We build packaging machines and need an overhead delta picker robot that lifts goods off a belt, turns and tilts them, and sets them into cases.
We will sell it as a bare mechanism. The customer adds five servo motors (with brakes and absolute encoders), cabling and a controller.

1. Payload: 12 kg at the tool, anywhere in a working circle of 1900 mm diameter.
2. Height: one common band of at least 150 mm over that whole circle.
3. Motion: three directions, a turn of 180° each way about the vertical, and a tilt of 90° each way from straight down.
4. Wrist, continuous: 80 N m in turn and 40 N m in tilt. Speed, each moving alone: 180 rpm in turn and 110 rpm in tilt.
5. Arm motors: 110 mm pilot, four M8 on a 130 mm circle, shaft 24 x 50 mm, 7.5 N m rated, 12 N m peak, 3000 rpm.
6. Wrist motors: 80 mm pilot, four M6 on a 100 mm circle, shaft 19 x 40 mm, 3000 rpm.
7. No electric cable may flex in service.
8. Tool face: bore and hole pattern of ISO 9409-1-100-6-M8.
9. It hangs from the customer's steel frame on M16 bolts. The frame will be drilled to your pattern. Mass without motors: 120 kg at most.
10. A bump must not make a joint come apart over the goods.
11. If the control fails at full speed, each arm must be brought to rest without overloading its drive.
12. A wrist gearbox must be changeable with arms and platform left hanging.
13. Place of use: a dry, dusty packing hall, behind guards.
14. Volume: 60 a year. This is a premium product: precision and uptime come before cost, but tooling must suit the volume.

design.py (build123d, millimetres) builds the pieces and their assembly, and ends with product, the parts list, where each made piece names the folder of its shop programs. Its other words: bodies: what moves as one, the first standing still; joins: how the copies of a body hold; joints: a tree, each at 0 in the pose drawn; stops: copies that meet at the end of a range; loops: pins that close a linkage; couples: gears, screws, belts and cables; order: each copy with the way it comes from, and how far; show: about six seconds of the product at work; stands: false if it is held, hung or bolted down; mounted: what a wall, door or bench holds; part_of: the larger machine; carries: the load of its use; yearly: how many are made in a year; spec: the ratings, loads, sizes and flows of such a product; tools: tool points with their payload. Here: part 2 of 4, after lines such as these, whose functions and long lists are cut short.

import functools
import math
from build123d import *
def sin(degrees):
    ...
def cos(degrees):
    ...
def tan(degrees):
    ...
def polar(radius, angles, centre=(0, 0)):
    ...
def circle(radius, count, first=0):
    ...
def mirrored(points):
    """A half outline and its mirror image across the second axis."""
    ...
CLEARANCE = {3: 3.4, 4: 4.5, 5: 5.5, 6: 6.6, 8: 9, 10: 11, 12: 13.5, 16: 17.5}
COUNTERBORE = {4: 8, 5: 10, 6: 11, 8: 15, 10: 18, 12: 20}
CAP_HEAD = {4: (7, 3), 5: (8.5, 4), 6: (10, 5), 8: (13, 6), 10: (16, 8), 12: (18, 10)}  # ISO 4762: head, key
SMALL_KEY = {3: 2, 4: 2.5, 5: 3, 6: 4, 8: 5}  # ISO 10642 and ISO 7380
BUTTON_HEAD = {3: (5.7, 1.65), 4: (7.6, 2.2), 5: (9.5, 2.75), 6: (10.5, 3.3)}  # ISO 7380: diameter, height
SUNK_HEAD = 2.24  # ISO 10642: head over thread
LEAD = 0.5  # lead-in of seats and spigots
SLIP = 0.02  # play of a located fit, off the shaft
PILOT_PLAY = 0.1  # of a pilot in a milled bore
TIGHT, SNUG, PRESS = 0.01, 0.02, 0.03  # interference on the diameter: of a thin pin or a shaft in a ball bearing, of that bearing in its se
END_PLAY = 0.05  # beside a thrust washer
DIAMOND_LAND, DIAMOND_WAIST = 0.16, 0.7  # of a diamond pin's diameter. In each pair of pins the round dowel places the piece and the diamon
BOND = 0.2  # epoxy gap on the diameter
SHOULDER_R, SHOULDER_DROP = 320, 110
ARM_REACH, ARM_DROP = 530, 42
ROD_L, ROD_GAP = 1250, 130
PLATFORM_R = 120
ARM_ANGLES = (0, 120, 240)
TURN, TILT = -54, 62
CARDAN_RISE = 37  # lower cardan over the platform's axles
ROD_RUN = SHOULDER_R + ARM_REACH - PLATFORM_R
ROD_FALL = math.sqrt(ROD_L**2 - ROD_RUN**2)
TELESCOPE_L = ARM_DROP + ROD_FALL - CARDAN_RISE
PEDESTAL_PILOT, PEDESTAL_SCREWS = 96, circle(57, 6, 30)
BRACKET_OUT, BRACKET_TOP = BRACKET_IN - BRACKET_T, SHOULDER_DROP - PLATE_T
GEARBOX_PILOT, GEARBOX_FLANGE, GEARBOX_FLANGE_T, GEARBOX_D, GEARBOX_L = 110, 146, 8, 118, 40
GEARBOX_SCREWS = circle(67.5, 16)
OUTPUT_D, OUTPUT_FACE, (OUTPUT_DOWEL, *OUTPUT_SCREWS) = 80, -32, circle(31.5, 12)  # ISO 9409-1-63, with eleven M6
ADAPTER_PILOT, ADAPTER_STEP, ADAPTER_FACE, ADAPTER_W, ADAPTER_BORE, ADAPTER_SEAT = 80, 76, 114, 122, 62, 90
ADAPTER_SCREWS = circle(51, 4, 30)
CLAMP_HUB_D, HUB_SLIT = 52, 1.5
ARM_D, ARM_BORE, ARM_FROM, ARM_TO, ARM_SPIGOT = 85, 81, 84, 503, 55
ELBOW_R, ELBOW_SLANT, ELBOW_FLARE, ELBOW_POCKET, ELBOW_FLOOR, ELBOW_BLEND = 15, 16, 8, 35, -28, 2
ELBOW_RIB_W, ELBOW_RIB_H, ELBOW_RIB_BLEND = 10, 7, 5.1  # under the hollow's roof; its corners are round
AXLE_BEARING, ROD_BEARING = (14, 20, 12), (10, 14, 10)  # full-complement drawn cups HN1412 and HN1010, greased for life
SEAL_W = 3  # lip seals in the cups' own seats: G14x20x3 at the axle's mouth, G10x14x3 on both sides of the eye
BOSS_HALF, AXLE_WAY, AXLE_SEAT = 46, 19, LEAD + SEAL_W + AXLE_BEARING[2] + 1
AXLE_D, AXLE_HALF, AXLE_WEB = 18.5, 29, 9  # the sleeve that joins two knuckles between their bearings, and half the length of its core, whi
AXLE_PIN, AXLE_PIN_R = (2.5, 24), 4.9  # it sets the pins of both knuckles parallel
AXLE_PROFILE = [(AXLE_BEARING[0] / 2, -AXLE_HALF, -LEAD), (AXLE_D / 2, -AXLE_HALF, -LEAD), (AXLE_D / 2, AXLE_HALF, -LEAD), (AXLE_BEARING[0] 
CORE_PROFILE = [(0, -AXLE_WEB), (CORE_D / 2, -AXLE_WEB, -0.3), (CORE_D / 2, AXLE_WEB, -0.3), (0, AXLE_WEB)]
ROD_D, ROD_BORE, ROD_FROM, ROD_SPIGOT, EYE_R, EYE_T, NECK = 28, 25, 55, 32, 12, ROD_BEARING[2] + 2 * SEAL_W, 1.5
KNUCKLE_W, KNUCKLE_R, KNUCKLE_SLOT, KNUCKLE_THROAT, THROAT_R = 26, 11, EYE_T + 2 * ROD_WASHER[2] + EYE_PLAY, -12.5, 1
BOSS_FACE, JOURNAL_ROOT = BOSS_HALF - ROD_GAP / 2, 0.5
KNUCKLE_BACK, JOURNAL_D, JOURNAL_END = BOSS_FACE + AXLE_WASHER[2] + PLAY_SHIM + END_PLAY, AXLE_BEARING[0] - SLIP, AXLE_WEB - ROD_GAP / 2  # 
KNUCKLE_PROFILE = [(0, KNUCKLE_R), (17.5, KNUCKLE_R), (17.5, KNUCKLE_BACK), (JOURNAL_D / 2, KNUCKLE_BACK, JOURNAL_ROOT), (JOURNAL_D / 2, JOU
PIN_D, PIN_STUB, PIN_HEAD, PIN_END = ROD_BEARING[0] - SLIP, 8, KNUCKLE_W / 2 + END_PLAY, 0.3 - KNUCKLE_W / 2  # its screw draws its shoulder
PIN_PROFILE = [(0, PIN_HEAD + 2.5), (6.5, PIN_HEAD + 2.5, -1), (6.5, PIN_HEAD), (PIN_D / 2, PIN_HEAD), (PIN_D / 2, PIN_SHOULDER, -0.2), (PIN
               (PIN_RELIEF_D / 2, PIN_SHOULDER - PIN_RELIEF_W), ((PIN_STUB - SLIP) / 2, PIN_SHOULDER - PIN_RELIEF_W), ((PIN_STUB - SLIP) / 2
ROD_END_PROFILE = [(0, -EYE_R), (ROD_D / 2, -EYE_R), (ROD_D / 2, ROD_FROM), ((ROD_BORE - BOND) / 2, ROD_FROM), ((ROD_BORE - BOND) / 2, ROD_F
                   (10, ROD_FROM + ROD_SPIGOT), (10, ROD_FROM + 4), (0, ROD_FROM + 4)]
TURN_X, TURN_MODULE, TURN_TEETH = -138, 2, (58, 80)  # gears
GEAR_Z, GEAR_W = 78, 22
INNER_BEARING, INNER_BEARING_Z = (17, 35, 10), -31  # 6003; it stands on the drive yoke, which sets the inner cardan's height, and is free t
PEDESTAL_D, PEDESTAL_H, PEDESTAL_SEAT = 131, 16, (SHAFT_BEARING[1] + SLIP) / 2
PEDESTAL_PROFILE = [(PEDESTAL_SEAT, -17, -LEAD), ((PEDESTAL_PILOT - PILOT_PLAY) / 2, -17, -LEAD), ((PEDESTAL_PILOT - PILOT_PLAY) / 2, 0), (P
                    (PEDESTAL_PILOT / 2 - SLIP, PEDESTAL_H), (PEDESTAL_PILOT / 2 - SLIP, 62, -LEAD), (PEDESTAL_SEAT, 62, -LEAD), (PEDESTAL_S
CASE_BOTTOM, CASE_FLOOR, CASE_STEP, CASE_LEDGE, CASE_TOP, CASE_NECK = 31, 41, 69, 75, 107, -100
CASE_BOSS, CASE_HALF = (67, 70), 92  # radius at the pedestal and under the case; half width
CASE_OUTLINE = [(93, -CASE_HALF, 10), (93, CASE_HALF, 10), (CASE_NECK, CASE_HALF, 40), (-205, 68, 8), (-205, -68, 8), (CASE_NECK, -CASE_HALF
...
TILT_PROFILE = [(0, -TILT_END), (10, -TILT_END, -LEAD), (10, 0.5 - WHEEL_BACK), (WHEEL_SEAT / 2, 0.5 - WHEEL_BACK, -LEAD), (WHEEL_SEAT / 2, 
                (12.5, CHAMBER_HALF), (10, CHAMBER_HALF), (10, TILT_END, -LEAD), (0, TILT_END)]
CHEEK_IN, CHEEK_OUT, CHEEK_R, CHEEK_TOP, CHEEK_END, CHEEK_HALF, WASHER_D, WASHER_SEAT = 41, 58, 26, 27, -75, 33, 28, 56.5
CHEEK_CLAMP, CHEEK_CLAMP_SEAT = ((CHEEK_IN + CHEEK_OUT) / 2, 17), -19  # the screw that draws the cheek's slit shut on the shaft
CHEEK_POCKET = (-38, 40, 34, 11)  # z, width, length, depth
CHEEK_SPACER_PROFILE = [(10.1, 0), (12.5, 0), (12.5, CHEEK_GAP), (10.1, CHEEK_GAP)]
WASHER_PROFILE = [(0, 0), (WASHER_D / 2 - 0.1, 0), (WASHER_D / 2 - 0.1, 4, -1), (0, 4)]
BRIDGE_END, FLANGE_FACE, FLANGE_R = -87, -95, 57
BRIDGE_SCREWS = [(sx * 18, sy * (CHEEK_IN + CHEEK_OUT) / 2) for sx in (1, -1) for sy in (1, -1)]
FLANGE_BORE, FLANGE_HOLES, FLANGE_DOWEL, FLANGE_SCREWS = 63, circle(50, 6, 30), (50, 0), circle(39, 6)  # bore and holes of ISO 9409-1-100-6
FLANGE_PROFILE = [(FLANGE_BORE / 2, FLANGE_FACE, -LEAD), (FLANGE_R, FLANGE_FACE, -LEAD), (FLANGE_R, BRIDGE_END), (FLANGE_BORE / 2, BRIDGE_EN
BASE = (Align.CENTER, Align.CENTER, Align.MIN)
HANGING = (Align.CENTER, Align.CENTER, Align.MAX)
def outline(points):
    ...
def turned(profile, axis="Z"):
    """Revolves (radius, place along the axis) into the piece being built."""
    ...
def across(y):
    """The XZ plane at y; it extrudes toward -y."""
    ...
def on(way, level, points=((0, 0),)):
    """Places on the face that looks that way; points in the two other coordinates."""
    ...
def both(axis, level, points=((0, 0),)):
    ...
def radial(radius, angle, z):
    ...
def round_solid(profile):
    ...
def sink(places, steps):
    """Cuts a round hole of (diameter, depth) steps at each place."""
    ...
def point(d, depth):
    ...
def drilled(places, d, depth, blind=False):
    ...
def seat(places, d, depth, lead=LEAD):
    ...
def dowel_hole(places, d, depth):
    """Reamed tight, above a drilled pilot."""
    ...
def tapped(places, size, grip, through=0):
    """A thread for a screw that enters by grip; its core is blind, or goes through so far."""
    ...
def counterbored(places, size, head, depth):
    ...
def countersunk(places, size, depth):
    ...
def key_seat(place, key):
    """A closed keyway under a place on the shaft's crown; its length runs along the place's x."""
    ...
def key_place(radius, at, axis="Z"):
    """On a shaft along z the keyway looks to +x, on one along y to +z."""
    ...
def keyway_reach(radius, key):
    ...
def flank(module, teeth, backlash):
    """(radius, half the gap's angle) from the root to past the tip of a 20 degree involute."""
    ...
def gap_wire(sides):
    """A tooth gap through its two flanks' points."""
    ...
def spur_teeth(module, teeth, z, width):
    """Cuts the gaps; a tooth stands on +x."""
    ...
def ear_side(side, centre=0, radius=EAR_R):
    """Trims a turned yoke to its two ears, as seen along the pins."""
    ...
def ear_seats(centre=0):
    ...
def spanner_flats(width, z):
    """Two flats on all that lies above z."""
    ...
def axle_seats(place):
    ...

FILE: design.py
def make_elbow():
    """Origin in the middle of the tube's end."""
    x, r = ARM_REACH - ARM_TO, ARM_D / 2
    touch = polar(ELBOW_R, [ELBOW_SLANT], (x, -ARM_DROP))[0]
    side = polar(r, [ELBOW_FLARE])[0]
    with BuildPart() as elbow:
        with BuildSketch(Plane.YZ):
            Circle(r)
        extrude(amount=x - ELBOW_R)
        with BuildSketch(Plane.YZ.offset(x - ELBOW_R)):
            Circle(r)
            add(outline(mirrored([side, (BOSS_HALF, side[1] - (BOSS_HALF - side[0]) / tan(ELBOW_FLARE)), (BOSS_HALF, -ARM_DROP - ELBOW_R - 1)])))
        extrude(amount=2 * ELBOW_R + 1)
        with BuildSketch(across(BOSS_HALF + 1)) as view:
            add(outline([(-1, r + 1), (-1, -r - 1), (x, -r - 1), touch, (touch[0] - (r + 1 - touch[1]) * tan(ELBOW_SLANT), r + 1)]))
            with Locations((x, -ARM_DROP)):
                Circle(ELBOW_R)
            fillet(view.vertices().sort_by_distance((x - ELBOW_R, -r - 1, 0))[0], 7)
        extrude(amount=2 * BOSS_HALF + 2, mode=Mode.INTERSECT)
        slant = max(elbow.faces().filter_by(GeomType.PLANE), key=lambda f: f.normal_at().X)
        fillet(slant.edges().sort_by(Axis.Z)[1:], ELBOW_BLEND)  # the rim, and on round the boss's ends
        turned([(0, 0), ((ARM_BORE - BOND) / 2, 0), ((ARM_BORE - BOND) / 2, -ARM_SPIGOT, -1), (36, -ARM_SPIGOT), (36, ELBOW_FLOOR - 4), (0, ELBOW_FLOOR - 4)], "X")
        with BuildSketch(Plane.YZ.offset(ELBOW_FLOOR)) as hollow:
            Circle(ELBOW_POCKET)
            Rectangle(2 * ELBOW_POCKET, ELBOW_POCKET, align=(Align.CENTER, Align.MAX), mode=Mode.SUBTRACT)
            add(outline([(ELBOW_POCKET, 0), (ELBOW_POCKET, -15, 12), (0, -31, 20), (-ELBOW_POCKET, -15, 12), (-ELBOW_POCKET, 0)]))
            with Locations((0, ELBOW_POCKET)):
                Rectangle(ELBOW_RIB_W, 2 * ELBOW_RIB_H, mode=Mode.SUBTRACT)
            fillet(hollow.vertices().group_by(Axis.Y)[-1], ELBOW_RIB_BLEND)
        extrude(amount=x + ELBOW_R - ELBOW_FLOOR, mode=Mode.SUBTRACT)
        axle_seats(Pos(x, 0, -ARM_DROP))
    return elbow.part


# ---- Rods
def make_joint_axle():
    with BuildPart() as axle:
        turned(AXLE_PROFILE)
    return axle.part


def make_axle_core():
    with BuildPart() as core:
        turned(CORE_PROFILE)
        drilled(on("+Z", AXLE_WEB), 5, 2 * AXLE_WEB)  # M5
        drilled(on("+Z", AXLE_WEB, [(0, -AXLE_PIN_R)]), AXLE_PIN[0] - TIGHT, 2 * AXLE_WEB)
    return core.part


def make_knuckle():
    with BuildPart() as knuckle:
        turned(KNUCKLE_PROFILE, "Y")
        with BuildSketch(Plane.YZ):
            Circle(KNUCKLE_R)
            Rectangle(-JOURNAL_END, 2 * KNUCKLE_R, align=(Align.MAX, Align.CENTER))
        extrude(amount=KNUCKLE_W / 2, both=True, mode=Mode.INTERSECT)
        extrude(outline(mirrored([(KNUCKLE_SLOT / 2, KNUCKLE_THROAT, THROAT_R), (KNUCKLE_SLOT / 2, KNUCKLE_R + 1)])), KNUCKLE_R + 1, both=True, mode=Mode.SUBTRACT)
        drilled(on("+X", KNUCKLE_W / 2), ROD_BEARING[0], KNUCKLE_W / 2)
        drilled(on("-X", -KNUCKLE_W / 2), PIN_STUB, KNUCKLE_W / 2)
        countersunk(on("+Y", KNUCKLE_THROAT), 5, KNUCKLE_THROAT - JOURNAL_END)
        sink(on("-Y", JOURNAL_END, [(0, AXLE_PIN_R)]), [(AXLE_PIN[0], 0), (AXLE_PIN[0], 4.5), (AXLE_PIN[0] - 0.2, 4.5), *point(AXLE_PIN[0] - 0.2, 5)])
    return knuckle.part


def make_rod_pin():
    with BuildPart() as pin:
        turned(PIN_PROFILE)
        tapped(on("-Z", PIN_END), 5, 8)
        spanner_flats(11, PIN_HEAD)  # to hold it while its screw is tightened
    return pin.part


def make_rod_end():
    with BuildPart() as end:
        turned(ROD_END_PROFILE)
        with BuildSketch(Plane.YZ) as side:  # the neck is set off outward, to pass the knuckle and the platform's lug
            Circle(EYE_R)
            add(outline([(EYE_R, 0), (15, 14), (15, 90), (-15, 90), (-15, ROD_FROM - 0.5), (NECK, 28, 6), (NECK, 0)]))
            fillet(side.vertices().sort_by_distance((NECK, EYE_R, 0))[0], 5.5)
        extrude(amount=ROD_D, both=True, mode=Mode.INTERSECT)
        with BuildSketch(Plane.XZ):
            add(outline(mirrored([(EYE_T / 2, -EYE_R - 1), (EYE_T / 2, 30, 8), (15, 45), (15, 90)])))
        extrude(amount=ROD_D, both=True, mode=Mode.INTERSECT)
        seat(on("+X", EYE_T / 2), ROD_BEARING[1] - PRESS, EYE_T)
    return end.part


# ---- Drive block
def make_pedestal():
    with BuildPart() as pedestal:
        turned(PEDESTAL_PROFILE)
        drilled(on("+Z", PEDESTAL_H, PEDESTAL_SCREWS), CLEARANCE[6], PEDESTAL_H)
    return pedestal.part


def make_gear_housing():
    with BuildPart() as housing:
        extrude(Plane.XY.offset(CASE_STEP) * outline(CASE_OUTLINE), CASE_TOP - CASE_STEP)
        extrude(Plane.XY.offset(CASE_BOTTOM) * outline([*CASE_OUTLINE[:2], (CASE_NECK + 10, CASE_HALF, 10), (CASE_NECK + 10, RIB_T / 2, 11), (RIB_END, RIB_T / 2), (RIB_END, -RIB_T / 2),
                                                        (CASE_NECK + 10, -RIB_T / 2, 11), (CASE_NECK + 10, -CASE_HALF, 10)]), CASE_STEP - CASE_BOTTOM)
        chamfer(housing.edges().filter_by(Axis.Y).sort_by_distance((RIB_END, 0, CASE_BOTTOM))[0], RIB_CHAMFER)
        turned([(0, PEDESTAL_H), (CASE_BOSS[0], PEDESTAL_H), (CASE_BOSS[1], CASE_BOTTOM), (0, CASE_BOTTOM)])
        drilled(on("+Z", CASE_TOP), 2 * WHEEL_R + 6, CASE_TOP - CASE_FLOOR)
        drilled(on("+Z", CASE_TOP, [(TURN_X, 0)]), 2 * PINION_R + 6, CASE_TOP - CASE_LEDGE)
        seat(on("-Z", PEDESTAL_H), PEDESTAL_PILOT, CASE_FLOOR - PEDESTAL_H)
        drilled(on("-Z", PEDESTAL_H, PEDESTAL_SCREWS), CLEARANCE[6], CASE_FLOOR - PEDESTAL_H)
        tapped(on("+Z", CASE_TOP, LID_SCREWS), 5, 13)
        dowel_hole(on("+Z", CASE_TOP, LID_DOWELS), 6, 10)
        drilled(on("+Y", RIB_T / 2, [RIB_HOLE]), 13, RIB_T)  # lifting hole
        drilled(on("+Y", CASE_HALF, CASE_PLUGS), 5, CASE_HALF - WHEEL_R)  # M5
    return housing.part


def make_gear_lid():
    with BuildPart() as lid:
        extrude(Plane.XY.offset(CASE_TOP) * outline(CASE_OUTLINE), LID_TOP - CASE_TOP)
        for top, (left, right, half) in LID_PADS.items():
            with BuildSketch(Plane.XY.offset(LID_TOP)):
                with Locations(((left + right) / 2, 0)):
                    RectangleRounded(right - left, 2 * half, 4)
            extrude(amount=top - LID_TOP)
        _, root, half = LID_PADS[TOWER_FOOT]
        side = [(root - 1, half - 5), (root, half - 5), (root, PLINTH_HALF, PLINTH_CORNER), (PLINTH_END, PLINTH_HALF, PLINTH_CORNER)]
        extrude(Plane.XY.offset(LID_TOP) * outline([*side, *[(x, -y, *r) for x, y, *r in side[::-1]]]), TOWER_FOOT - LID_TOP)
        seat(on("+Z", REDUCER_Z, [(TURN_X, 0)]), REDUCER_PILOT, REDUCER_Z - CASE_TOP)
        drilled(on("+Z", REDUCER_Z), 54, REDUCER_Z - CASE_TOP)
        tapped([Pos(TURN_X, 0) * p for p in on("+Z", REDUCER_Z, REDUCER_SCREWS)], 6, 12)
        counterbored(on("+Z", REDUCER_Z, LID_SCREWS), 5, REDUCER_Z - LID_SEAT, REDUCER_Z - CASE_TOP)
        drilled(on("-Z", CASE_TOP, LID_DOWELS), 6, LID_TOP - CASE_TOP)
        drilled(on("-Z", CASE_TOP, TOWER_DOWELS), 5, REDUCER_Z - CASE_TOP)
        tapped(on("+Z", TOWER_FOOT, TOWER_SCREWS), 5, 8)
        drilled(on("+Y", PLINTH_HALF, [COLLAR_SCREW_AT]), KEY_HOLE, PLINTH_HALF - 12)  # for the key of the clamp collar
    return lid.part


def wrist_motor_face():
    seat(on("+Z", BLOCK_TOP), WRIST_MOTOR_PILOT, 4)
    drilled(on("+Z", BLOCK_TOP), 44, BLOCK_TOP - REDUCER_TOP + 10)
    tapped(on("+Z", BLOCK_TOP, WRIST_MOTOR_HOLES), 6, 12)


def make_turn_adapter():
    with BuildPart() as adapter:
        with BuildSketch(Plane.XY.offset(REDUCER_TOP)):
            RectangleRounded(REDUCER_W, REDUCER_W, 3)
        extrude(amount=BLOCK_TOP - REDUCER_TOP)
        wrist_motor_face()
        seat(on("-Z", REDUCER_TOP), 54 + SLIP, 3)
        counterbored(on("+Z", BLOCK_TOP, TURN_ADAPTER_SCREWS), 4, 14, BLOCK_TOP - REDUCER_TOP)
        drilled(on("+Y", REDUCER_W / 2, [WRIST_HUB_KEY]), KEY_HOLE, REDUCER_W / 2 - 12)  # for the key of the clamp hub
    return adapter.part


def make_tilt_tower():
    _, step, _ = LID_PADS[REDUCER_Z]
    with BuildPart() as tower:
        with BuildSketch(Plane.XY.offset(TOWER_FOOT)):
            with Locations(((TOWER_FROM + TOWER_TO) / 2, 0)):
                RectangleRounded(TOWER_TO - TOWER_FROM, 2 * TOWER_HALF, 2)
        extrude(amount=BLOCK_TOP - TOWER_FOOT)
        with BuildSketch(across(TOWER_HALF)):
            add(outline([(TOWER_FROM, TOWER_FOOT), (step + COVER_GAP, TOWER_FOOT), (step + COVER_GAP, REDUCER_Z + COVER_GAP), (TOWER_FROM, REDUCER_Z + COVER_GAP)]))
        extrude(amount=2 * TOWER_HALF, mode=Mode.SUBTRACT)
        drilled(on("-Z", TOWER_FOOT), 88, TOWER_SEAT - TOWER_FOOT)
        seat(on("-Z", TOWER_SEAT), 64, REDUCER_TOP + 1 - TOWER_SEAT)
        with BuildSketch(Plane.XY.offset(TOWER_FOOT)):
            with Locations((TOWER_POCKET[0], 0)):
                RectangleRounded(*TOWER_POCKET[1:3], 11)
        extrude(amount=TOWER_POCKET[3], mode=Mode.SUBTRACT)
        wrist_motor_face()
        tapped(on("-Z", TOWER_SEAT, TILT_REDUCER_SCREWS), 4, 7)
        counterbored(on("+Z", BLOCK_TOP, TOWER_SCREWS), 5, BLOCK_TOP - TOWER_FOOT - TOWER_GRIP, BLOCK_TOP - TOWER_FOOT)
        dowel_hole(on("-Z", TOWER_FOOT, TOWER_DOWELS), 5, 8)
        drilled(on("+Y", TOWER_HALF, [WRIST_HUB_KEY]), KEY_HOLE, TOWER_HALF - 12)  # for the key of the clamp hub
        tapped(both("Y", TOWER_HALF, COVER_SCREWS) + on("+X", TOWER_TO, END_COVER_SCREWS), 3, 5)
    return tower.part


def make_tower_cover():
    """Drawn flat, with the tower's z as its y."""
    (low, (_, first, _)), (high, (_, second, _)) = LID_PADS.items()
    steps = [(second, high), (second, low, 4), (first, low), (first, LID_TOP, 3)]
    with BuildPart() as cover:
        with BuildSketch():
            add(outline([(TOWER_FROM, BLOCK_TOP), (TOWER_FROM, high + COVER_GAP, 4), *[(x + COVER_GAP, z + COVER_GAP, *r) for x, z, *r in steps],
                         (TOWER_TO + COVER_T, LID_TOP + COVER_GAP), (TOWER_TO + COVER_T, BLOCK_TOP)]))
            with Locations(*COVER_SCREWS):
                Circle(CLEARANCE[3] / 2, mode=Mode.SUBTRACT)
        extrude(amount=COVER_T)
    return cover.part


def make_tower_back_cover():
    """It leaves the motor's key hole open, and hides the clamp collar's."""
    with BuildPart() as cover:
        add(make_tower_cover())
        drilled(on("+Z", COVER_T, [WRIST_HUB_KEY]), KEY_HOLE + 1, COVER_T)
    return cover.part


def make_tower_end_cover():
    with BuildPart() as cover:
        with BuildSketch():
            add(outline(mirrored([(TOWER_HALF - COVER_GAP, LID_TOP + COVER_GAP), (TOWER_HALF - COVER_GAP, BLOCK_TOP)])))
            with Locations(*END_COVER_SCREWS):
                Circle(CLEARANCE[3] / 2, mode=Mode.SUBTRACT)
        extrude(amount=COVER_T)
    return cover.part


def make_hollow_shaft():
    with BuildPart() as shaft:
        turned(HOLLOW_PROFILE)
        key_seat(key_place(TURN_SEAT / 2, WHEEL_KEY_Z), WHEEL_KEY)
        drilled(on("-Z", -31, YOKE_SCREWS), 6, 12)  # M6
        drilled(on("-Z", -31, YOKE_DOWELS), 6 - PRESS, 12)
    return shaft.part


def make_inner_shaft():
    with BuildPart() as shaft:
        turned(INNER_PROFILE)
        key_seat(key_place(INNER_SEAT / 2, COUPLING_KEY_Z), COUPLING_KEY)
        drilled([radial(8, INNER_PIN_ANGLE, h - SHOULDER_DROP) for h in FORK_PINS], 4, 16)
    return shaft.part


def hub_keyway(radius, key, axis="Z"):
    """In a hub along z it looks to +x, in one along y to -z."""
    with Locations(Location() if axis == "Z" else Rot(0, 90, 0) * Rot(90, 0, 0)):
        Box(keyway_reach(radius, key), key[0], 400, align=(Align.MIN, Align.CENTER, Align.CENTER), mode=Mode.SUBTRACT)


def make_coupling():
    with BuildPart() as coupling:
        turned(COUPLING_PROFILE)
        with Locations((0, 0, COUPLING_NECK)):  # the slot that parts the sleeve into two jaws takes the key
            Box(CLAMP_COLLAR[1], COUPLING_KEY[0], CLAMP_COLLAR[2], align=HANGING, mode=Mode.SUBTRACT)
        countersunk(on("-Z", COUPLING_NECK, COUPLING_SCREWS), 4, COUPLING_TOP - COUPLING_NECK)
    return coupling.part


def make_turn_wheel():
    with BuildPart() as wheel:
        turned(WHEEL_PROFILE)
        drilled(on("+Z", GEAR_Z + GEAR_W, circle(54, 8, 22.5)), 30, GEAR_W)
        hub_keyway(TURN_BORE / 2, WHEEL_KEY)
        spur_teeth(TURN_MODULE, TURN_TEETH[1], GEAR_Z, GEAR_W)
    return wheel.part


def make_turn_pinion():
    with BuildPart() as pinion:
        turned(PINION_PROFILE)
        drilled(on("-Z", GEAR_Z, circle(40, 6, 30)), 20, GEAR_W)
        counterbored(on("-Z", GEAR_Z, PINION_SCREWS), 6, 14, 25)
        spur_teeth(TURN_MODULE, TURN_TEETH[0], GEAR_Z, GEAR_W)
    return pinion.part

# ---- Cardans
def make_drive_yoke():
    with BuildPart() as yoke:
        turned(DRIVE_YOKE_PROFILE)
        ear_side(DRIVE_YOKE_SIDE)
        ear_seats()
        counterbored(on("-Z", DRIVE_YOKE_FLOOR, YOKE_SCREWS), 6, 7, DRIVE_YOKE_TOP - DRIVE_YOKE_FLOOR)
        drilled(on("+Z", DRIVE_YOKE_TOP, YOKE_DOWELS), 6, DRIVE_YOKE_TOP - DRIVE_YOKE_FLOOR)
    return yoke.part


def square_hole(z, height, play):
    with BuildSketch(Plane.XY.offset(z)) as hole:
        RectangleRounded(SQUARE + play, SQUARE + play, SQUARE_CORNER)
    extrude(hole.sketch, height, mode=Mode.SUBTRACT)


def make_clamp_yoke():
    with BuildPart() as yoke:
        turned(CLAMP_YOKE_PROFILE)
        ear_side(CLAMP_SIDE)
        ear_seats()
        square_hole(40, CLAMP_TO, CLAMP_PLAY)
        with Locations((0, 0, 40)):
            Box(70, SLIT, CLAMP_TO, align=(Align.MAX, Align.CENTER, Align.MIN), mode=Mode.SUBTRACT)
        with BuildSketch(across(CLAMP_SEAT)):  # a notch for the screw's head
            with Locations((CLAMP_SCREW[0] - 10, CLAMP_SCREW[1])):
                SlotCenterToCenter(20, COUNTERBORE[6])
        extrude(amount=-30, mode=Mode.SUBTRACT)
        drilled(on("+Y", CLAMP_SEAT, [CLAMP_SCREW]), CLEARANCE[6], CLAMP_SEAT)
        drilled(on("+Y", 0, [CLAMP_SCREW]), 6, 40)  # M6
        drilled(both("Y", LOCK_SEAT + 5, [LOCK_SCREW]), CLEARANCE[8], 5)
        drilled(both("Y", LOCK_SEAT, [LOCK_SCREW]), 8, LOCK_SEAT - SQUARE / 2)  # M8
    return yoke.part


def make_sleeve_yoke():
    with BuildPart() as yoke:
        turned(SLEEVE_YOKE_PROFILE)
        ear_side(BOWL_SIDE)
        ear_seats()
    return yoke.part


def make_cardan_ring():
    with BuildPart() as ring:
        turned(RING_PROFILE)
        Box(2 * RING_FLAT, 2 * RING_FLAT, 30, mode=Mode.INTERSECT)
        places = both("X", RING_FLAT) + both("Y", RING_FLAT)
        sink(places, [(PILOT_D + 0.6, 0), (PILOT_D, 0.3), (PILOT_D, RING_FLAT - RING_PILOT)])
        drilled(places, 8, RING_FLAT - RING_BORE / 2 + 1)  # M8
    return ring.part


def make_trunnion():
    with BuildPart() as trunnion:
        turned(TRUNNION_PROFILE)
        sink(on("+Z", EAR_OUT), [(SUNK_HEAD * 8, 0), (TRUNNION_BORE, (SUNK_HEAD * 8 - TRUNNION_BORE) / 2), (TRUNNION_BORE, EAR_OUT - RING_PILOT)])
    return trunnion.part


def make_inner_fork():
    with BuildPart() as fork:
        turned(FORK_PROFILE)
        ear_side(FORK_SIDE, radius=FORK_EAR)
        extrude(Plane.YZ * outline(mirrored([(FORK_GAP / 2, FORK_THROAT, FORK_THROAT_R), (FORK_GAP / 2, -FORK_EAR - 1)])), FORK_R + 1, both=True, mode=Mode.SUBTRACT)
        drilled(on("+Y", FORK_R), 8, 2 * FORK_R)
        drilled(on("+X", 12, [(0, h) for h in FORK_PINS]), 4, 24)
    return fork.part


def make_inner_cross():
    with BuildPart() as cross:
        with BuildSketch() as plan:
            Rectangle(CROSS_W, CROSS_W)
            chamfer(plan.vertices(), 7)
        extrude(amount=CROSS_T / 2, both=True)
        drilled(on("+X", CROSS_W / 2) + on("+Y", CROSS_W / 2), 6 - PRESS, CROSS_W)
    return cross.part


# ---- Telescope
def make_square_member():
    length = SQUARE_END - CLAMP_FROM
    pins = [(0, length - STOP_RING_T / 2)]
    with BuildPart() as member:
        with BuildSketch():
            RectangleRounded(SQUARE_STOCK, SQUARE_STOCK, SQUARE_R)
            RectangleRounded(SQUARE_BORE, SQUARE_BORE, SQUARE_R - SQUARE_WALL, mode=Mode.SUBTRACT)
            Rectangle(SQUARE, SQUARE, mode=Mode.INTERSECT)
        extrude(amount=length)
        drilled(both("Y", SQUARE / 2, [(LOCK_SCREW[0], LOCK_SCREW[1] - CLAMP_FROM)]), DOG_D + 0.1, SQUARE_WALL)
        drilled(both("X", SQUARE / 2, pins) + both("Y", SQUARE / 2, pins), STOP_PIN[0] + 0.1, SQUARE_WALL)
        drilled(on("+X", SQUARE / 2, [(0, round(TELESCOPE_L) - NUT_PORT_Z - CLAMP_FROM)]), 6, SQUARE_WALL)  # for the grease needle
    return member.part


def make_stop_ring():
    pins = [(0, STOP_RING_T / 2)]
    with BuildPart() as ring:
        turned(STOP_RING_PROFILE)
        square_hole(0, STOP_RING_T, BOND)
        drilled(both("X", STOP_RING_D / 2, pins) + both("Y", STOP_RING_D / 2, pins), STOP_PIN[0] - PRESS, STOP_PIN[1])
    return ring.part


def make_slide_bush():
    with BuildPart() as bush:
        turned(SLIDE_PROFILE)
    return bush.part


def make_buffer_ring():
    with BuildPart() as ring:
        Cylinder(BUFFER_D / 2, BUFFER_T, align=BASE)
        square_hole(0, BUFFER_T, BOND)
    return ring.part


def make_felt_wiper():
    with BuildPart() as wiper:
        with BuildSketch():
            Circle(COLLAR_BORE / 2 - 0.5)
            RectangleRounded(SQUARE - WIPER_SQUEEZE, SQUARE - WIPER_SQUEEZE, SQUARE_CORNER, mode=Mode.SUBTRACT)
            with PolarLocations(TIES[0][0] + SPACER_D / 2, len(TIES)):
                SlotCenterToCenter(SPACER_D, SPACER_D + 0.2, mode=Mode.SUBTRACT)
        extrude(amount=WIPER_T)
    return wiper.part


def make_collar():
    with BuildPart() as collar:
        turned(COLLAR_PROFILE)
        tapped(on("+Z", COLLAR_FLOOR, TIES), 8, 12)
        drilled([radial(COLLAR_D / 2, 0, COLLAR_PLUG_Z)], 4, 5)  # M4, oiling port
        drilled([radial(COLLAR_D / 2, a, COLLAR_VENT_Z) for a in COLLAR_VENTS], 3, 5)
    return collar.part


def make_collar_cap():
    with BuildPart() as cap:
        Cylinder(COLLAR_D / 2, CAP_T, align=BASE)
        square_hole(0, CAP_T, 2)
        countersunk(on("+Z", CAP_T, CAP_SCREWS), 4, CAP_T)
    return cap.part


def make_roller_ring():
    """Four rollers, each set off to one side of its face; the second ring is turned over and carries the torque the other way."""
    near, far = ROLLER_OFFSET - ROLLER_ROOM / 2, ROLLER_OFFSET + ROLLER_ROOM / 2
    x, y = ROLLER_NOTCH
    pins = lambda level: [Rot(0, 0, 90 * k) * on("+Y", level, [(ROLLER_X, -ECCENTRIC)])[0] for k in range(4)]
    with BuildPart() as ring:
        with BuildSketch():
            Circle((COLLAR_BORE - PILOT_PLAY) / 2)
            RectangleRounded(2 * far, 2 * far, 4.1, mode=Mode.SUBTRACT)
            with PolarLocations(0, 4):
                add(outline([(0, near), (ROLLER_POCKET, near, 4.1), (ROLLER_POCKET, far, 4.1), (0, far)]), mode=Mode.SUBTRACT)
                add(outline([(x, y, 4.1), (60, y), (60, 60), (x, 60)]), mode=Mode.SUBTRACT)  # the way in for the pin and its spanner
        extrude(amount=ROLLER_RING_T / 2, both=True)
        seat(pins(y), ROLLER_PIN_D, y - far + 1)
        sink(pins(near), [(ROLLER_STUB_D, 0), (ROLLER_STUB_D, ROLLER_STUB_L + 1), (ROLLER_STUB_D - 0.2, ROLLER_STUB_L + 1), *point(ROLLER_STUB_D - 0.2, ROLLER_STUB_L + 2)])
        drilled(on("+Z", ROLLER_RING_T / 2, PIN_LOCKS), 4, ROLLER_RING_T / 2 - 2)  # M4
        drilled(on("+Z", ROLLER_RING_T / 2, TIES), CLEARANCE[8], ROLLER_RING_T)
        drilled(on("+Z", ROLLER_RING_T / 2, TIES), SPACER_D - PRESS, TIE_SINK)  # for a tie's head or a spacer
        drilled(on("-Z", -ROLLER_RING_T / 2, TIES), SPACER_D - PRESS, TIE_SINK / 2)
        tapped(on("+Z", ROLLER_RING_T / 2, CAP_SCREWS), 4, 8)
    return ring.part


def make_roller_pin():
    with BuildPart() as pin:
        turned(ROLLER_PIN_PROFILE)
        with BuildSketch():
            Circle(ROLLER_PIN_D)
            with Locations((0, -ECCENTRIC)):
                Circle((ROLLER[0] - SLIP) / 2, mode=Mode.SUBTRACT)
        extrude(amount=ROLLER_ROOM / 2, both=True, mode=Mode.SUBTRACT)
        spanner_flats(8, ROLLER_NOTCH[1] - ROLLER_OFFSET)
    return pin.part


def make_ring_spacer():
    with BuildPart() as spacer:
        turned(SPACER_PROFILE)
    return spacer.part


def make_spline_tube():
    with BuildPart() as sleeve:
        turned(SPLINE_TUBE_PROFILE)
        drilled(on("+X", SPLINE_TUBE_D / 2, [(0, NUT_PORT_Z)]), 3, 4)  # over the nut's grease hole
    return sleeve.part


def make_steady_bush():
    with BuildPart() as bush:
        turned(STEADY_PROFILE)
    return bush.part


def make_spline_plug():
    with BuildPart() as plug:
        turned(PLUG_PROFILE)
        drilled(on("+X", 8, [(0, h) for h in FORK_PINS]), 4, 16)
    return plug.part


# ---- Platform and wrist
def make_platform():
    with BuildPart() as platform:
        turned(PLATFORM_PROFILE)
        with BuildSketch(Plane.XY.offset(-LUG_HALF)) as gaps:
            Circle(LUG_R + 10)
            Circle(RIM_R, mode=Mode.SUBTRACT)
            with PolarLocations(0, 3):
                Rectangle(LUG_R + 20, 2 * BOSS_HALF, align=(Align.MIN, Align.CENTER), mode=Mode.SUBTRACT)
            fillet(gaps.vertices().filter_by(lambda v: math.hypot(v.X, v.Y) < RIM_R + 1), 10)
        extrude(amount=2 * LUG_HALF, mode=Mode.SUBTRACT)
        for angle in ARM_ANGLES:
            axle_seats(Rot(0, 0, angle) * Pos(PLATFORM_R, 0, 0))
        tapped(on("-Z", SEAT_END, RETAINER_SCREWS), 3, 7)
        drilled(on("+Z", LUG_HALF, LUG_MARKS), 3, 6, blind=True)
        drilled([radial(RIM_R, GREASE_ANGLE, (RIM_BOTTOM + RIM_LEDGE) / 2)], 5, 11)  # M5, greasing port; the hole that it meets in the bearing's ring is left out
    return platform.part


def make_retainer():
    with BuildPart() as ring:
        with BuildSketch():
            Circle(RIM_R)
            Circle(84, mode=Mode.SUBTRACT)
        extrude(amount=RETAINER_T)
        countersunk(on("-Z", 0, RETAINER_SCREWS), 3, RETAINER_T)
    return ring.part


def make_wrist_hub():
    with BuildPart() as hub:
        turned(WRIST_HUB_PROFILE)
        ear_side(WRIST_HUB_SIDE, centre=CARDAN_RISE)
        ear_seats(CARDAN_RISE)
        counterbored(on("+Z", WRIST_HUB_TOP, WRIST_HUB_SCREWS), 4, 4, WRIST_HUB_TOP - RIM_BOTTOM)
    return hub.part


def housing_plan(z):
    with BuildSketch(Plane.XY.offset(z)) as plan:
        with Locations((TILT_X, 0)):
            RectangleRounded(HOUSING_L, HOUSING_W, HOUSING_CORNER)
    return plan.sketch


def make_wrist_plate():
    pilot = (WRIST_HUB_BORE - PILOT_PLAY) / 2
    with BuildPart() as plate:
        turned([(0, DISC_BOTTOM), (79, DISC_BOTTOM), (79, RIM_BOTTOM), (pilot, RIM_BOTTOM), (pilot, RIM_BOTTOM + 3, -LEAD), (55, RIM_BOTTOM + 3), (55, DISC_FLOOR), (0, DISC_FLOOR)])
        extrude(housing_plan(HOUSING_TOP), DISC_BOTTOM - HOUSING_TOP)
        extrude(Plane.XZ * outline([(NOSE_X - NOSE_CHAMFER, DISC_BOTTOM), (NOSE_X, DISC_BOTTOM), (NOSE_X, DISC_BOTTOM - NOSE_CHAMFER)]), HOUSING_W / 2, both=True, mode=Mode.SUBTRACT)
        seat(on("-Z", HOUSING_TOP), INNER_BEARING[1], INNER_BEARING[2])
        drilled(on("-Z", HOUSING_TOP), 30, DISC_FLOOR - HOUSING_TOP)
        seat(on("-Z", HOUSING_TOP, [(TILT_X, 0)]), COUNTER_BEARING[1] + SLIP, COUNTER_BEARING[2])
        drilled(on("-Z", HOUSING_TOP, [(TILT_X, 0)]), 27, COUNTER_BEARING[2] + 2)
        counterbored(on("+Z", DISC_FLOOR, HOUSING_SCREWS), 5, DISC_FLOOR - HOUSING_SEAT, DISC_FLOOR - HOUSING_TOP)
        drilled(on("-Z", HOUSING_TOP, HOUSING_DOWELS), 4, DISC_FLOOR - HOUSING_TOP)
        drilled(on("+Z", RIM_BOTTOM, WRIST_HUB_SCREWS), 4, RIM_BOTTOM - HOUSING_TOP)  # M4
    return plate.part


def make_wrist_housing():
    half, axis = HOUSING_W / 2, [(TILT_X, TILT_Z)]
    with BuildPart() as housing:
        extrude(housing_plan(HOUSING_BOTTOM), HOUSING_TOP - HOUSING_BOTTOM)
        with BuildSketch(across(half)):
            with Locations(axis):
                Circle(HOUSING_R)
                Rectangle(2 * HOUSING_R, 100, align=(Align.CENTER, Align.MIN))
        extrude(amount=HOUSING_W, mode=Mode.INTERSECT)
        for x, radius in zip((0, TILT_X), SPUR_R):
            drilled(on("+Z", HOUSING_TOP, [(x, 0)]), 2 * radius + 3, HOUSING_TOP - SPUR_FLOOR)
        drilled(on("-Y", -half, axis), 2 * CHAMBER_R, half + CHAMBER_HALF)
        seat(on("-Y", -half, [(TILT_X, TILT_Z + LID_RISE)]), 2 * LID_R, half - CHAMBER_HALF)
        seat(on("-Y", CHAMBER_HALF, axis), TILT_BEARING[1] - SNUG, TILT_BEARING[2])
        drilled(on("+Y", half, axis), 32, 5)
        seat(on("+Z", SPUR_FLOOR), PINION_BEARING[1], PINION_BEARING[2])
        drilled(on("+Z", SPUR_FLOOR), 21, PINION_BEARING[2] + 2)
        seat(on("+Z", SPUR_FLOOR, [(TILT_X, 0)]), BEVEL_BEARING[1] + SLIP, SPUR_FLOOR - BEVEL_BEARING_Z)
        drilled(on("+Z", BEVEL_BEARING_Z, [(TILT_X, 0)]), PINION_WAY, BEVEL_BACK - BEVEL_FRONT)  # the bevel pinion goes in through it
        tapped(on("+Y", half, [SPUR_PLUG]), 5, 6, through=half)
        drilled(on("+Y", half, BEVEL_PLUGS), 5, half - CHAMBER_HALF)  # M5
        tapped(on("+Z", HOUSING_TOP, HOUSING_SCREWS), 5, 11)
        dowel_hole(on("+Z", HOUSING_TOP, HOUSING_DOWELS), 4, 8)
        tapped([Pos(TILT_X, 0, TILT_Z) * p for p in on("-Y", -CHAMBER_HALF, SIDE_SCREWS)], 4, 11)
    return housing.part


def make_side_cover():
    """Origin on the tilt axis, like the pieces after it, up to the tool flange."""
    half = HOUSING_W / 2
    with BuildPart() as cover:
        with BuildSketch(across(-CHAMBER_HALF)):
            with Locations((0, LID_RISE)):
                Circle(LID_R - PILOT_PLAY / 2)
        extrude(amount=half - CHAMBER_HALF)
        chamfer(cover.edges().sort_by(Axis.Y)[-1], LEAD)
        seat(on("+Y", -CHAMBER_HALF), TILT_BEARING[1] - SNUG, TILT_BEARING[2])
        drilled(on("-Y", -half), 32, 5)
        countersunk(on("-Y", -half, SIDE_SCREWS), 4, half - CHAMBER_HALF)
    return cover.part


def make_tilt_shaft():
    with BuildPart() as shaft:
        turned(TILT_PROFILE, "Y")
        key_seat(key_place(WHEEL_SEAT / 2, TILT_KEY_Y, "Y"), TILT_KEY)
        for y in (CHEEK_KEY_Y, -CHEEK_KEY_Y):
            key_seat(key_place(10, y, "Y"), CHEEK_KEY)
        tapped(both("Y", TILT_END), 6, 12)
    return shaft.part


def make_cheek():
    with BuildPart() as cheek:
        with BuildSketch(across(CHEEK_OUT)):
            add(outline(mirrored([(CHEEK_R, CHEEK_TOP, 3), (CHEEK_R, -24, 20), (CHEEK_HALF, CHEEK_END)])))
        extrude(amount=CHEEK_OUT - CHEEK_IN)
        with BuildSketch(across(CHEEK_IN)):
            with Locations((0, CHEEK_POCKET[0])):
                RectangleRounded(*CHEEK_POCKET[1:3], 7)
        extrude(amount=-CHEEK_POCKET[3], mode=Mode.SUBTRACT)
        seat(on("-Y", CHEEK_IN), TILT_BEARING[0] + SLIP, CHEEK_OUT - CHEEK_IN)
        drilled(on("+Y", CHEEK_OUT), WASHER_D, CHEEK_OUT - WASHER_SEAT)
        hub_keyway(10, CHEEK_KEY, "Y")
        Box(SLIT, 2 * CHEEK_OUT, CHEEK_TOP, align=BASE, mode=Mode.SUBTRACT)
        counterbored(on("-X", -CHEEK_R, [CHEEK_CLAMP]), 6, CHEEK_R + CHEEK_CLAMP_SEAT, CHEEK_R)
        drilled(on("-X", 0, [CHEEK_CLAMP]), 6, CHEEK_R)  # M6
        tapped(on("-Z", CHEEK_END, [p for p in BRIDGE_SCREWS if p[1] > 0]), 5, 13)
    return cheek.part


def make_cheek_spacer():
    with BuildPart() as spacer:
        turned(CHEEK_SPACER_PROFILE)
    return spacer.part


def make_end_washer():
    with BuildPart() as washer:
        turned(WASHER_PROFILE)
        countersunk(on("+Z", 4), 6, 4)
    return washer.part


def make_bridge():
    with BuildPart() as bridge:
        with BuildSketch(Plane.XY.offset(BRIDGE_END)) as plan:
            Circle(FLANGE_R)
            Rectangle(2 * CHEEK_HALF, 2 * CHEEK_OUT)
            fillet(plan.vertices().filter_by(lambda v: 1 < abs(v.Y) < CHEEK_OUT - 1), 5)  # round inside corners
        extrude(amount=CHEEK_END - BRIDGE_END)
        turned([(0, BRIDGE_END), ((FLANGE_BORE - PILOT_PLAY) / 2, BRIDGE_END), ((FLANGE_BORE - PILOT_PLAY) / 2, BRIDGE_END - 2, -LEAD), (0, BRIDGE_END - 2)])
        drilled(on("+Z", CHEEK_END), 57, 15)
        drilled(on("+Z", CHEEK_END, BRIDGE_SCREWS), CLEARANCE[5], CHEEK_END - BRIDGE_END)
        drilled(on("+Z", CHEEK_END, FLANGE_SCREWS), 5, CHEEK_END - BRIDGE_END)  # M5
        drilled(on("+Z", CHEEK_END, FLANGE_HOLES), CLEARANCE[8], CHEEK_END - BRIDGE_END)  # room for the tool's screws
    return bridge.part


def make_tool_flange():
    thick = BRIDGE_END - FLANGE_FACE
    with BuildPart() as flange:
        turned(FLANGE_PROFILE)
        with BuildSketch(Plane.XY.offset(FLANGE_FACE)):  # room for the heads of the bridge's screws
            with Locations(*[(x, y + math.copysign(5, y)) for x, y in BRIDGE_SCREWS]):
                SlotCenterToCenter(10, 11, rotation=90)
        extrude(amount=thick, mode=Mode.SUBTRACT)
        drilled(on("-Z", FLANGE_FACE, [*FLANGE_HOLES, FLANGE_DOWEL]), 8, thick)  # six M8 and the dowel's hole
        countersunk(on("-Z", FLANGE_FACE, FLANGE_SCREWS), 5, thick)
    return flange.part


def make_wrist_pinion():
    with BuildPart() as pinion:
        turned(WRIST_PINION_PROFILE)
        spur_teeth(SPUR_MODULE, SPUR_TEETH[0], SPUR_Z, SPUR_W)
        drilled(on("+X", 8, [(0, CARDAN_RISE - h) for h in FORK_PINS]), 4, 16)
    return pinion.part


def make_countershaft():
    with BuildPart() as shaft:
        turned(COUNTER_PROFILE)
        spur_teeth(SPUR_MODULE, SPUR_TEETH[1], SPUR_Z, SPUR_W)
        key_seat(key_place(STUB_D / 2, PINION_KEY_Z), PINION_KEY)
        tapped(on("-Z", STUB_END), 6, 10)
    return shaft.part


# ---- Bought parts
def tube(d, bore, length):
    with BuildPart() as stock:
        with BuildSketch():
            Circle(d / 2)
            Circle(bore / 2, mode=Mode.SUBTRACT)
        extrude(amount=length)
    return stock.part


def hex_socket(key, top, depth):
    with BuildSketch(Plane.XY.offset(top)) as socket:
        RegularPolygon(key / 2, 6, major_radius=False)
    extrude(socket.sketch, -depth, mode=Mode.SUBTRACT)


def shank(size, length):
    return [(size / 2, -length, -min(0.12 * size, 0.6)), (0, -length)]


@functools.cache
def cap_screw(size, length):
    head, key = CAP_HEAD[size]
    with BuildPart() as screw:
        turned([(0, size), (head / 2, size, -0.08 * size), (head / 2, 0), (size / 2, 0), *shank(size, length)])
        hex_socket(key, size, 0.55 * size)
    return screw.part


@functools.cache
def sunk_screw(size, length):
    with BuildPart() as screw:
        turned([(0, 0), (SUNK_HEAD * size / 2, 0), (size / 2, -(SUNK_HEAD - 1) * size / 2), *shank(size, length)])
        hex_socket(SMALL_KEY[size], 0, 0.44 * size)
    return screw.part


@functools.cache
def button_screw(size, length):
    head, height = BUTTON_HEAD[size]
    with BuildPart() as screw:
        turned([(0, height), (0.22 * head, height), (0.42 * head, 0.55 * height, size), (head / 2, 0.15 * height), (head / 2, 0), (size / 2, 0), *shank(size, length)])
        hex_socket(SMALL_KEY[size], height, 0.6 * height)
    return screw.part


def set_screw(size, length):
    with BuildPart() as screw:
        turned([(0, 0), (size / 2, 0), *shank(size, length)])
        hex_socket(size / 2, 0, 0.4 * length)
    return screw.part


def dog_screw(size, length):
    with BuildPart() as screw:
        turned([(0, 0), (size / 2, 0), (size / 2, DOG_L + (size - DOG_D) / 2 - length), (DOG_D / 2, DOG_L - length), (DOG_D / 2, -length, -0.3), (0, -length)])
        hex_socket(size / 2, 0, 0.6 * size)
    return screw.part


@functools.cache
def dowel(d, length):
    return round_solid([(0, 0), (d / 2, 0, -0.1 * d), (d / 2, length, -0.1 * d), (0, length)])


def diamond_pin(d, length, pressed):
    """Its shank is round. Its head bears on two lands only, and is free along x."""
    with BuildPart() as pin:
        turned([(0, 0), (d / 2, 0, -0.1 * d), (d / 2, pressed), ((d - SLIP) / 2, pressed), ((d - SLIP) / 2, length, -0.1 * d), (0, length)])
        with BuildSketch(Plane.XY.offset(pressed)):
            Circle(d)
            add(outline(mirrored([(DIAMOND_LAND * d / 2, d / 2), (DIAMOND_WAIST * d / 2, 0), (DIAMOND_LAND * d / 2, -d / 2)])), mode=Mode.SUBTRACT)
        extrude(amount=length - pressed, mode=Mode.SUBTRACT)
    return pin.part


def o_ring(bore, cord):
    with BuildPart() as ring:
        Torus((bore + cord) / 2, cord / 2)
    return ring.part


def spring_pin(d, length):
    with BuildPart() as pin:
        turned([(0.3 * d, -length / 2), (d / 2, -length / 2, -0.1 * d), (d / 2, length / 2, -0.1 * d), (0.3 * d, length / 2)])
        Box(d, 0.1 * d, length, align=(Align.MIN, Align.CENTER, Align.CENTER), mode=Mode.SUBTRACT)
    return pin.part


@functools.cache
def inner_ring(size):
    bore, d, width = size
    return round_solid([(bore / 2, 0, -0.3), (bore / 2 + 0.16 * (d - bore), 0), (bore / 2 + 0.16 * (d - bore), width), (bore / 2, width, -0.3)])


@functools.cache
def outer_ring(size):
    """With its balls and seals."""
    bore, d, width = size
    race = bore / 2 + 0.16 * (d - bore) + 0.01
    return round_solid([(race, 0.3), (race + 0.12 * (d - bore), 0.3), (race + 0.12 * (d - bore), 0), (d / 2, 0, -0.3),
                        (d / 2, width, -0.3), (race + 0.12 * (d - bore), width), (race + 0.12 * (d - bore), width - 0.3), (race, width - 0.3)])


def needle_cup(size, rim=2.5):
    """A drawn cup; the wide rims of a sealed one hold its seals."""
    bore, d, length = size
    race = bore / 2 + (d - bore) / 3
    return round_solid([(bore / 2 + 0.02, 0), (d / 2, 0, 0.5), (d / 2, length, 0.5), (bore / 2 + 0.02, length), (bore / 2 + 0.02, length - rim), (race, length - rim), (race, rim), (bore / 2 + 0.02, rim)])


def lip_seal(size):
    """For a cup of that size, with its back on z = 0; the lip looks outward and is drawn as it sits on the shaft."""
    shaft, rim = size[0] / 2, size[1] / 2
    return round_solid([(shaft + 0.5, 0), (rim, 0, -0.3), (rim, SEAL_W, -0.3), (rim - 0.7, SEAL_W), (rim - 0.7, 1), (shaft + 1, 1), (shaft + 0.5, SEAL_W - 0.3), (shaft, SEAL_W - 0.5), (shaft, SEAL_W - 0.8)])

def needle_cage(size, rim=2.5, count=16):
    bore, d, length = size
    needle, room = (d - bore) / 3, length - 2 * rim
    middle = (bore + needle) / 2
    with BuildPart() as cage:
        with Locations((0, 0, length / 2)):
            Cylinder(middle + 0.25 * needle, room - 0.2)
            Cylinder(middle - 0.2 * needle, room, mode=Mode.SUBTRACT)
            with PolarLocations(middle, count):
                Cylinder(needle / 2 - 0.01, room - 1.4)
    return cage.part


def make_roller_inner():
    """The inner ring with its two side plates."""
    half, plate = ROLLER[2] / 2, ROLLER[2] / 2 - ROLLER_SIDE[1]
    side = [(ROLLER[0] / 2, half), (ROLLER_SIDE[0] / 2, half), (ROLLER_SIDE[0] / 2, plate), (ROLLER_RACE / 2, plate)]
    return round_solid([*side, *[(r, -z) for r, z in side[::-1]]])


def make_roller_outer():
    """With its needles and seals."""
    half, plate = ROLLER_TYRE / 2, ROLLER[2] / 2 - ROLLER_SIDE[1] - END_PLAY
    side = [(ROLLER[1] / 2, half, -0.3), (ROLLER_SIDE[0] / 2 + 0.1, half), (ROLLER_SIDE[0] / 2 + 0.1, plate), ((ROLLER_RACE + SLIP) / 2, plate)]
    return round_solid([*side, *[(r, -z, *c) for r, z, *c in side[::-1]]])


def parallel_key(key):
    """Under a place on the shaft's crown."""
    with BuildPart() as bar:
        with BuildSketch(Plane.XY.offset(-key[3])):
            SlotOverall(key[2], key[0])
        extrude(amount=key[1])
    return bar.part


def circlip(groove, thick, width, lug):
    """DIN 471, sprung into its groove."""
    with BuildPart() as ring:
        with BuildSketch():
            with Locations((0, 0.2 * width)):
                Circle(groove / 2 + 0.8 * width)
            with Locations((0, -groove / 4)):
                Rectangle(2.6 * lug, groove, align=(Align.CENTER, Align.MAX))
            Circle(groove / 2 + lug, mode=Mode.INTERSECT)
            Circle(groove / 2, mode=Mode.SUBTRACT)
            Rectangle(0.9 * lug, groove, align=(Align.CENTER, Align.MAX), mode=Mode.SUBTRACT)
            with Locations(*[(s * 0.85 * lug, -math.sqrt((groove / 2 + 0.55 * lug) ** 2 - (0.85 * lug) ** 2)) for s in (1, -1)]):
                Circle(0.2 * lug, mode=Mode.SUBTRACT)
        extrude(amount=thick)
    return ring.part


def clamp_hub(d, shaft, tip, neck, bottom, motor_face, below, size, at, head_seat):
    """A reducer's input: the sun's shaft and the hub that clamps the motor's shaft. A cross cut frees its two jaws, and a screw from +x draws them shut."""
    bore, top, floor = shaft[0], motor_face - below, motor_face - shaft[1] - 1.5
    root = 2 * at[1] - top - HUB_SLIT
    with BuildPart() as hub:
        turned([(0, tip), (neck / 2, tip), (neck / 2, bottom), (d / 2, bottom), (d / 2, top, -1), (bore / 2 + 3, top), (bore / 2 + 3, top - 1), (bore / 2, top - 1, -LEAD), (bore / 2, floor), (0, floor)])
        with Locations((0, 0, root)):
            Box(HUB_SLIT, d, top - root, align=(Align.CENTER, Align.MAX, Align.MIN), mode=Mode.SUBTRACT)
            Box(d, d, HUB_SLIT, align=(Align.CENTER, Align.MAX, Align.MIN), mode=Mode.SUBTRACT)
        clamp_hole(on("+X", head_seat, [at])[0], size, head_seat)
    return hub.part


def clamp_hole(head, size, to_slit):
    """Room for a clamp screw's head, its way to the slit, and its thread beyond."""
    sink([head], [(CAP_HEAD[size][0] + 0.5, -3 * size), (CAP_HEAD[size][0] + 0.5, 0), (size + 0.4, 0), (size + 0.4, to_slit), (size, to_slit), (size, to_slit + 3 * size)])


def make_clamp_collar():
    bore, d, width = CLAMP_COLLAR
    with BuildPart() as collar:
        turned([(bore / 2, COUPLING_FROM, -LEAD), (d / 2, COUPLING_FROM, -LEAD), (d / 2, COUPLING_NECK, -LEAD), (bore / 2, COUPLING_NECK, -LEAD)])
        with Locations((0, 0, COUPLING_FROM)):
            Box(d, HUB_SLIT, width, align=(Align.MIN, Align.CENTER, Align.MIN), mode=Mode.SUBTRACT)
        clamp_hole(on("+Y", COLLAR_SCREW_SEAT, [COLLAR_SCREW_AT])[0], 6, COLLAR_SCREW_SEAT)
    return collar.part


def make_gearbox_case():
    with BuildPart() as case:
        turned([(OUTPUT_D / 2 + 0.3, -26), (GEARBOX_PILOT / 2 - SLIP, -26, -1), (GEARBOX_PILOT / 2 - SLIP, 0), (GEARBOX_FLANGE / 2, 0), (GEARBOX_FLANGE / 2, GEARBOX_FLANGE_T, -LEAD), (GEARBOX_D / 2, GEARBOX_FLANGE_T),
                (GEARBOX_D / 2, GEARBOX_L), (ADAPTER_PILOT / 2, GEARBOX_L, -LEAD), (ADAPTER_PILOT / 2, GEARBOX_L - 5), (17.1, GEARBOX_L - 5), (17.1, 22), (OUTPUT_D / 2 + 0.3, 22)])
        drilled(on("+Z", GEARBOX_FLANGE_T, GEARBOX_SCREWS), CLEARANCE[5], GEARBOX_FLANGE_T)
        drilled(on("+Z", GEARBOX_L, ADAPTER_SCREWS), 6, 14)
    return case.part


def output_flange(d, face, top, pilot, screws, size, dowel_at=None):
    """A reducer's planet carrier, with its flange at the lower end."""
    with BuildPart() as output:
        turned([(0, face + 5), (pilot / 2, face + 5), (pilot / 2, face, -LEAD), (d / 2, face, -LEAD), (d / 2, top), (0, top)])
        drilled(on("-Z", face, screws), size, 14)
        if dowel_at:
            drilled(on("-Z", face, [dowel_at]), size, 7)
    return output.part


def make_turn_reducer_case():
    with BuildPart() as case:
        turned([(28.2, 108), (REDUCER_PILOT / 2 - SLIP, 108, -1), (REDUCER_PILOT / 2 - SLIP, REDUCER_Z), (43, REDUCER_Z), (43, REDUCER_TOP), (27, REDUCER_TOP), (27, REDUCER_TOP + 2.5, -LEAD),
                (13.1, REDUCER_TOP + 2.5), (13.1, 165), (28.2, 165)])
        with BuildSketch(Plane.XY.offset(REDUCER_Z)):
            RectangleRounded(REDUCER_W, REDUCER_W, 3)
            Circle(40, mode=Mode.SUBTRACT)
        extrude(amount=8)
        drilled(on("+Z", REDUCER_Z + 8, REDUCER_SCREWS), CLEARANCE[6], 8)
        drilled(on("+Z", REDUCER_TOP, TURN_ADAPTER_SCREWS), 4, 11)
    return case.part


def make_tilt_reducer_case():
    with BuildPart() as case:
        turned([(26.2, COUPLING_TOP + 3), (32, COUPLING_TOP + 3), (32, TOWER_SEAT - 5), (43, TOWER_SEAT - 5), (43, TOWER_SEAT), (32 - SLIP, TOWER_SEAT), (32 - SLIP, REDUCER_TOP, -1),
                (13.1, REDUCER_TOP), (13.1, 165), (26.2, 165)])
        drilled(on("+Z", TOWER_SEAT, TILT_REDUCER_SCREWS), CLEARANCE[4], 5)
    return case.part


def make_spline_shaft():
    with BuildPart() as shaft:
        turned([(5.5, 32), ((SPLINE_D - SLIP) / 2, 32, -LEAD), ((SPLINE_D - SLIP) / 2, SPLINE_END, -1), (5.5, SPLINE_END)])
        with Locations((0, 0, FORK_END + 4)):
            with PolarLocations(SPLINE_D / 2, 4, 45):
                Cylinder(1.3, SPLINE_END, align=BASE, mode=Mode.SUBTRACT)  # ball tracks
        drilled(on("+X", 8, [(0, h) for h in FORK_PINS]), 4, 16)
    return shaft.part


def make_spline_nut():
    with BuildPart() as nut:
        turned([(8.05, 0), (NUT_D / 2, 0, -LEAD), (NUT_D / 2, NUT_L, -LEAD), (8.05, NUT_L)])
        with PolarLocations(SPLINE_D / 2, 4, 45):
            Cylinder(1.27, NUT_L, align=BASE)  # the rows of balls
        drilled(on("+X", NUT_D / 2, [(0, NUT_L / 2)]), 2, NUT_D / 2)  # its grease hole
    return nut.part


def bevel_gear(teeth, mate, bore, front, hub, back, phase):
    """A straight bevel gear with its apex at the origin and its back toward +z; a tooth stands at the angle phase."""
    cone = math.degrees(math.atan2(teeth, mate))
    heel = BEVEL_MODULE * math.hypot(teeth, mate) / 2
    toe = (heel - BEVEL_FACE) / heel
    virtual = BEVEL_MODULE * teeth / 2 / cos(cone)

    def rim(height, size=1):  # (radius, z) on the back cone, at a height over the pitch cone
        return size * (heel * sin(cone) + height * cos(cone)), size * (heel * cos(cone) - height * sin(cone))

    def gap(size):
        return gap_wire([[Vector(rim(r * cos(a) - virtual, size)[0], s * size * r * sin(a), rim(r * cos(a) - virtual, size)[1]) for r, a in flank(BEVEL_MODULE, teeth / cos(cone), BEVEL_BACKLASH / 2)] for s in (1, -1)])

    with BuildPart() as gear:
        inner, outer = rim(-1.6 * BEVEL_MODULE, toe), rim(-1.8 * BEVEL_MODULE)
        nose = min(hub, inner[0] - 1)
        turned([(bore / 2, front, -0.3), (nose, front), (nose, inner[1]), inner, rim(BEVEL_MODULE, toe), rim(BEVEL_MODULE), outer, (hub, outer[1]), (hub, back), (bore / 2, back, -0.3)])
        with PolarLocations(0, teeth, phase + 180 / teeth):
            add(Solid.make_loft([gap(toe - 0.02), gap(1.02)], True), mode=Mode.SUBTRACT)
    return gear.part


def make_bevel_pinion():
    with BuildPart() as pinion:
        add(bevel_gear(*BEVEL_TEETH, PINION_BORE, BEVEL_FRONT, 14, BEVEL_BACK, -90))
        hub_keyway(PINION_BORE / 2, PINION_KEY)
    return pinion.part


def make_bevel_wheel():
    """Its keyway looks to +x, like the pinion that it meets."""
    with BuildPart() as wheel:
        add(bevel_gear(*BEVEL_TEETH[::-1], WHEEL_BORE, 0, 18, WHEEL_BACK, 180 / BEVEL_TEETH[1] - TILT))
        hub_keyway(WHEEL_BORE / 2, TILT_KEY)
    return wheel.part


# ---- Places
def frame(origin, y, z):
    return Plane(origin, x_dir=Vector(y).cross(Vector(z)), z_dir=z).location


PLATFORM_Z = FLANGE_R * sin(TILT) - FLANGE_FACE * cos(TILT) - TILT_Z  # the flange's rim is the lowest point
SHOULDER_Z = PLATFORM_Z + ROD_FALL + ARM_DROP
HEAD = Pos(0, 0, SHOULDER_Z + SHOULDER_DROP)
SHOULDERS = [Rot(0, 0, a) * Pos(SHOULDER_R, 0, SHOULDER_Z) for a in ARM_ANGLES]
GEARBOXES = [s * on("-Y", BRACKET_OUT)[0] for s in SHOULDERS]
PADS = [s * Rot(flip, 0, 0) for s in SHOULDERS for flip in (0, 180)]
ROD_WAY = Vector(-ROD_RUN, 0, -ROD_FALL).normalized()
ROD_ENDS = [(Vector(SHOULDER_R + ARM_REACH, 0, SHOULDER_Z - ARM_DROP), ROD_WAY), (Vector(PLATFORM_R, 0, PLATFORM_Z), -ROD_WAY)]
AXLES = [Rot(0, 0, a) * Pos(at) for a in ARM_ANGLES for at, _ in ROD_ENDS]  # elbow and platform of each arm
JOINTS = [Rot(0, 0, a) * frame(at + Vector(0, s * ROD_GAP / 2, 0), (0, s, 0), way) for a in ARM_ANGLES for at, way in ROD_ENDS for s in (-1, 1)]
PIN_AXES = [j * Rot(0, 90, 0) for j in JOINTS]
SLEEVES = [j * on("+Y", -ROD_GAP / 2)[0] for j in JOINTS[1::2]]
AXLE_BEARINGS = [j * on("-Y", BOSS_FACE - LEAD - SEAL_W)[0] for j in JOINTS]
TURN_DRIVE = HEAD * Pos(TURN_X, 0, 0)
PINION = TURN_DRIVE * Rot(0, 0, 180 / TURN_TEETH[0])
SHAFTS = HEAD * Rot(0, 0, TURN)
INNER = SHAFTS * Rot(0, 0, -INNER_PIN_ANGLE)
WRIST_INPUTS = [drive * Rot(0, 0, 90) for drive in (TURN_DRIVE, HEAD)]
UPPER = Pos(0, 0, SHOULDER_Z) * Rot(0, 0, TURN)
PLATFORM = Pos(0, 0, PLATFORM_Z)
WRIST = PLATFORM * Rot(0, 0, TURN)
LOWER = WRIST * Pos(0, 0, CARDAN_RISE)
YOKES = [UPPER, UPPER * Rot(0, 0, 90) * Rot(180, 0, 0), LOWER * Rot(0, 0, 90), LOWER * Rot(180, 0, 0)]  # from the drive down to the wrist
EARS = [y * p for y in YOKES for p in both("Y", 0)]
COLLAR = LOWER * Pos(0, 0, COLLAR_TOP)
ROLLER_RINGS = [COLLAR * Pos(0, 0, -ROLLER_RING_T / 2), COLLAR * Pos(0, 0, RING_UNDER + ROLLER_RING_T / 2) * Rot(180, 0, 0)]
ROLLERS = [r * Rot(0, 0, 90 * k) * on("+Y", ROLLER_OFFSET, [(ROLLER_X, 0)])[0] for r in ROLLER_RINGS for k in range(4)]
COUNTER = WRIST * Pos(TILT_X, 0, 0)
TILT_AXIS = WRIST * Pos(TILT_X, 0, TILT_Z)
HAND = TILT_AXIS * Rot(0, -TILT, 0)
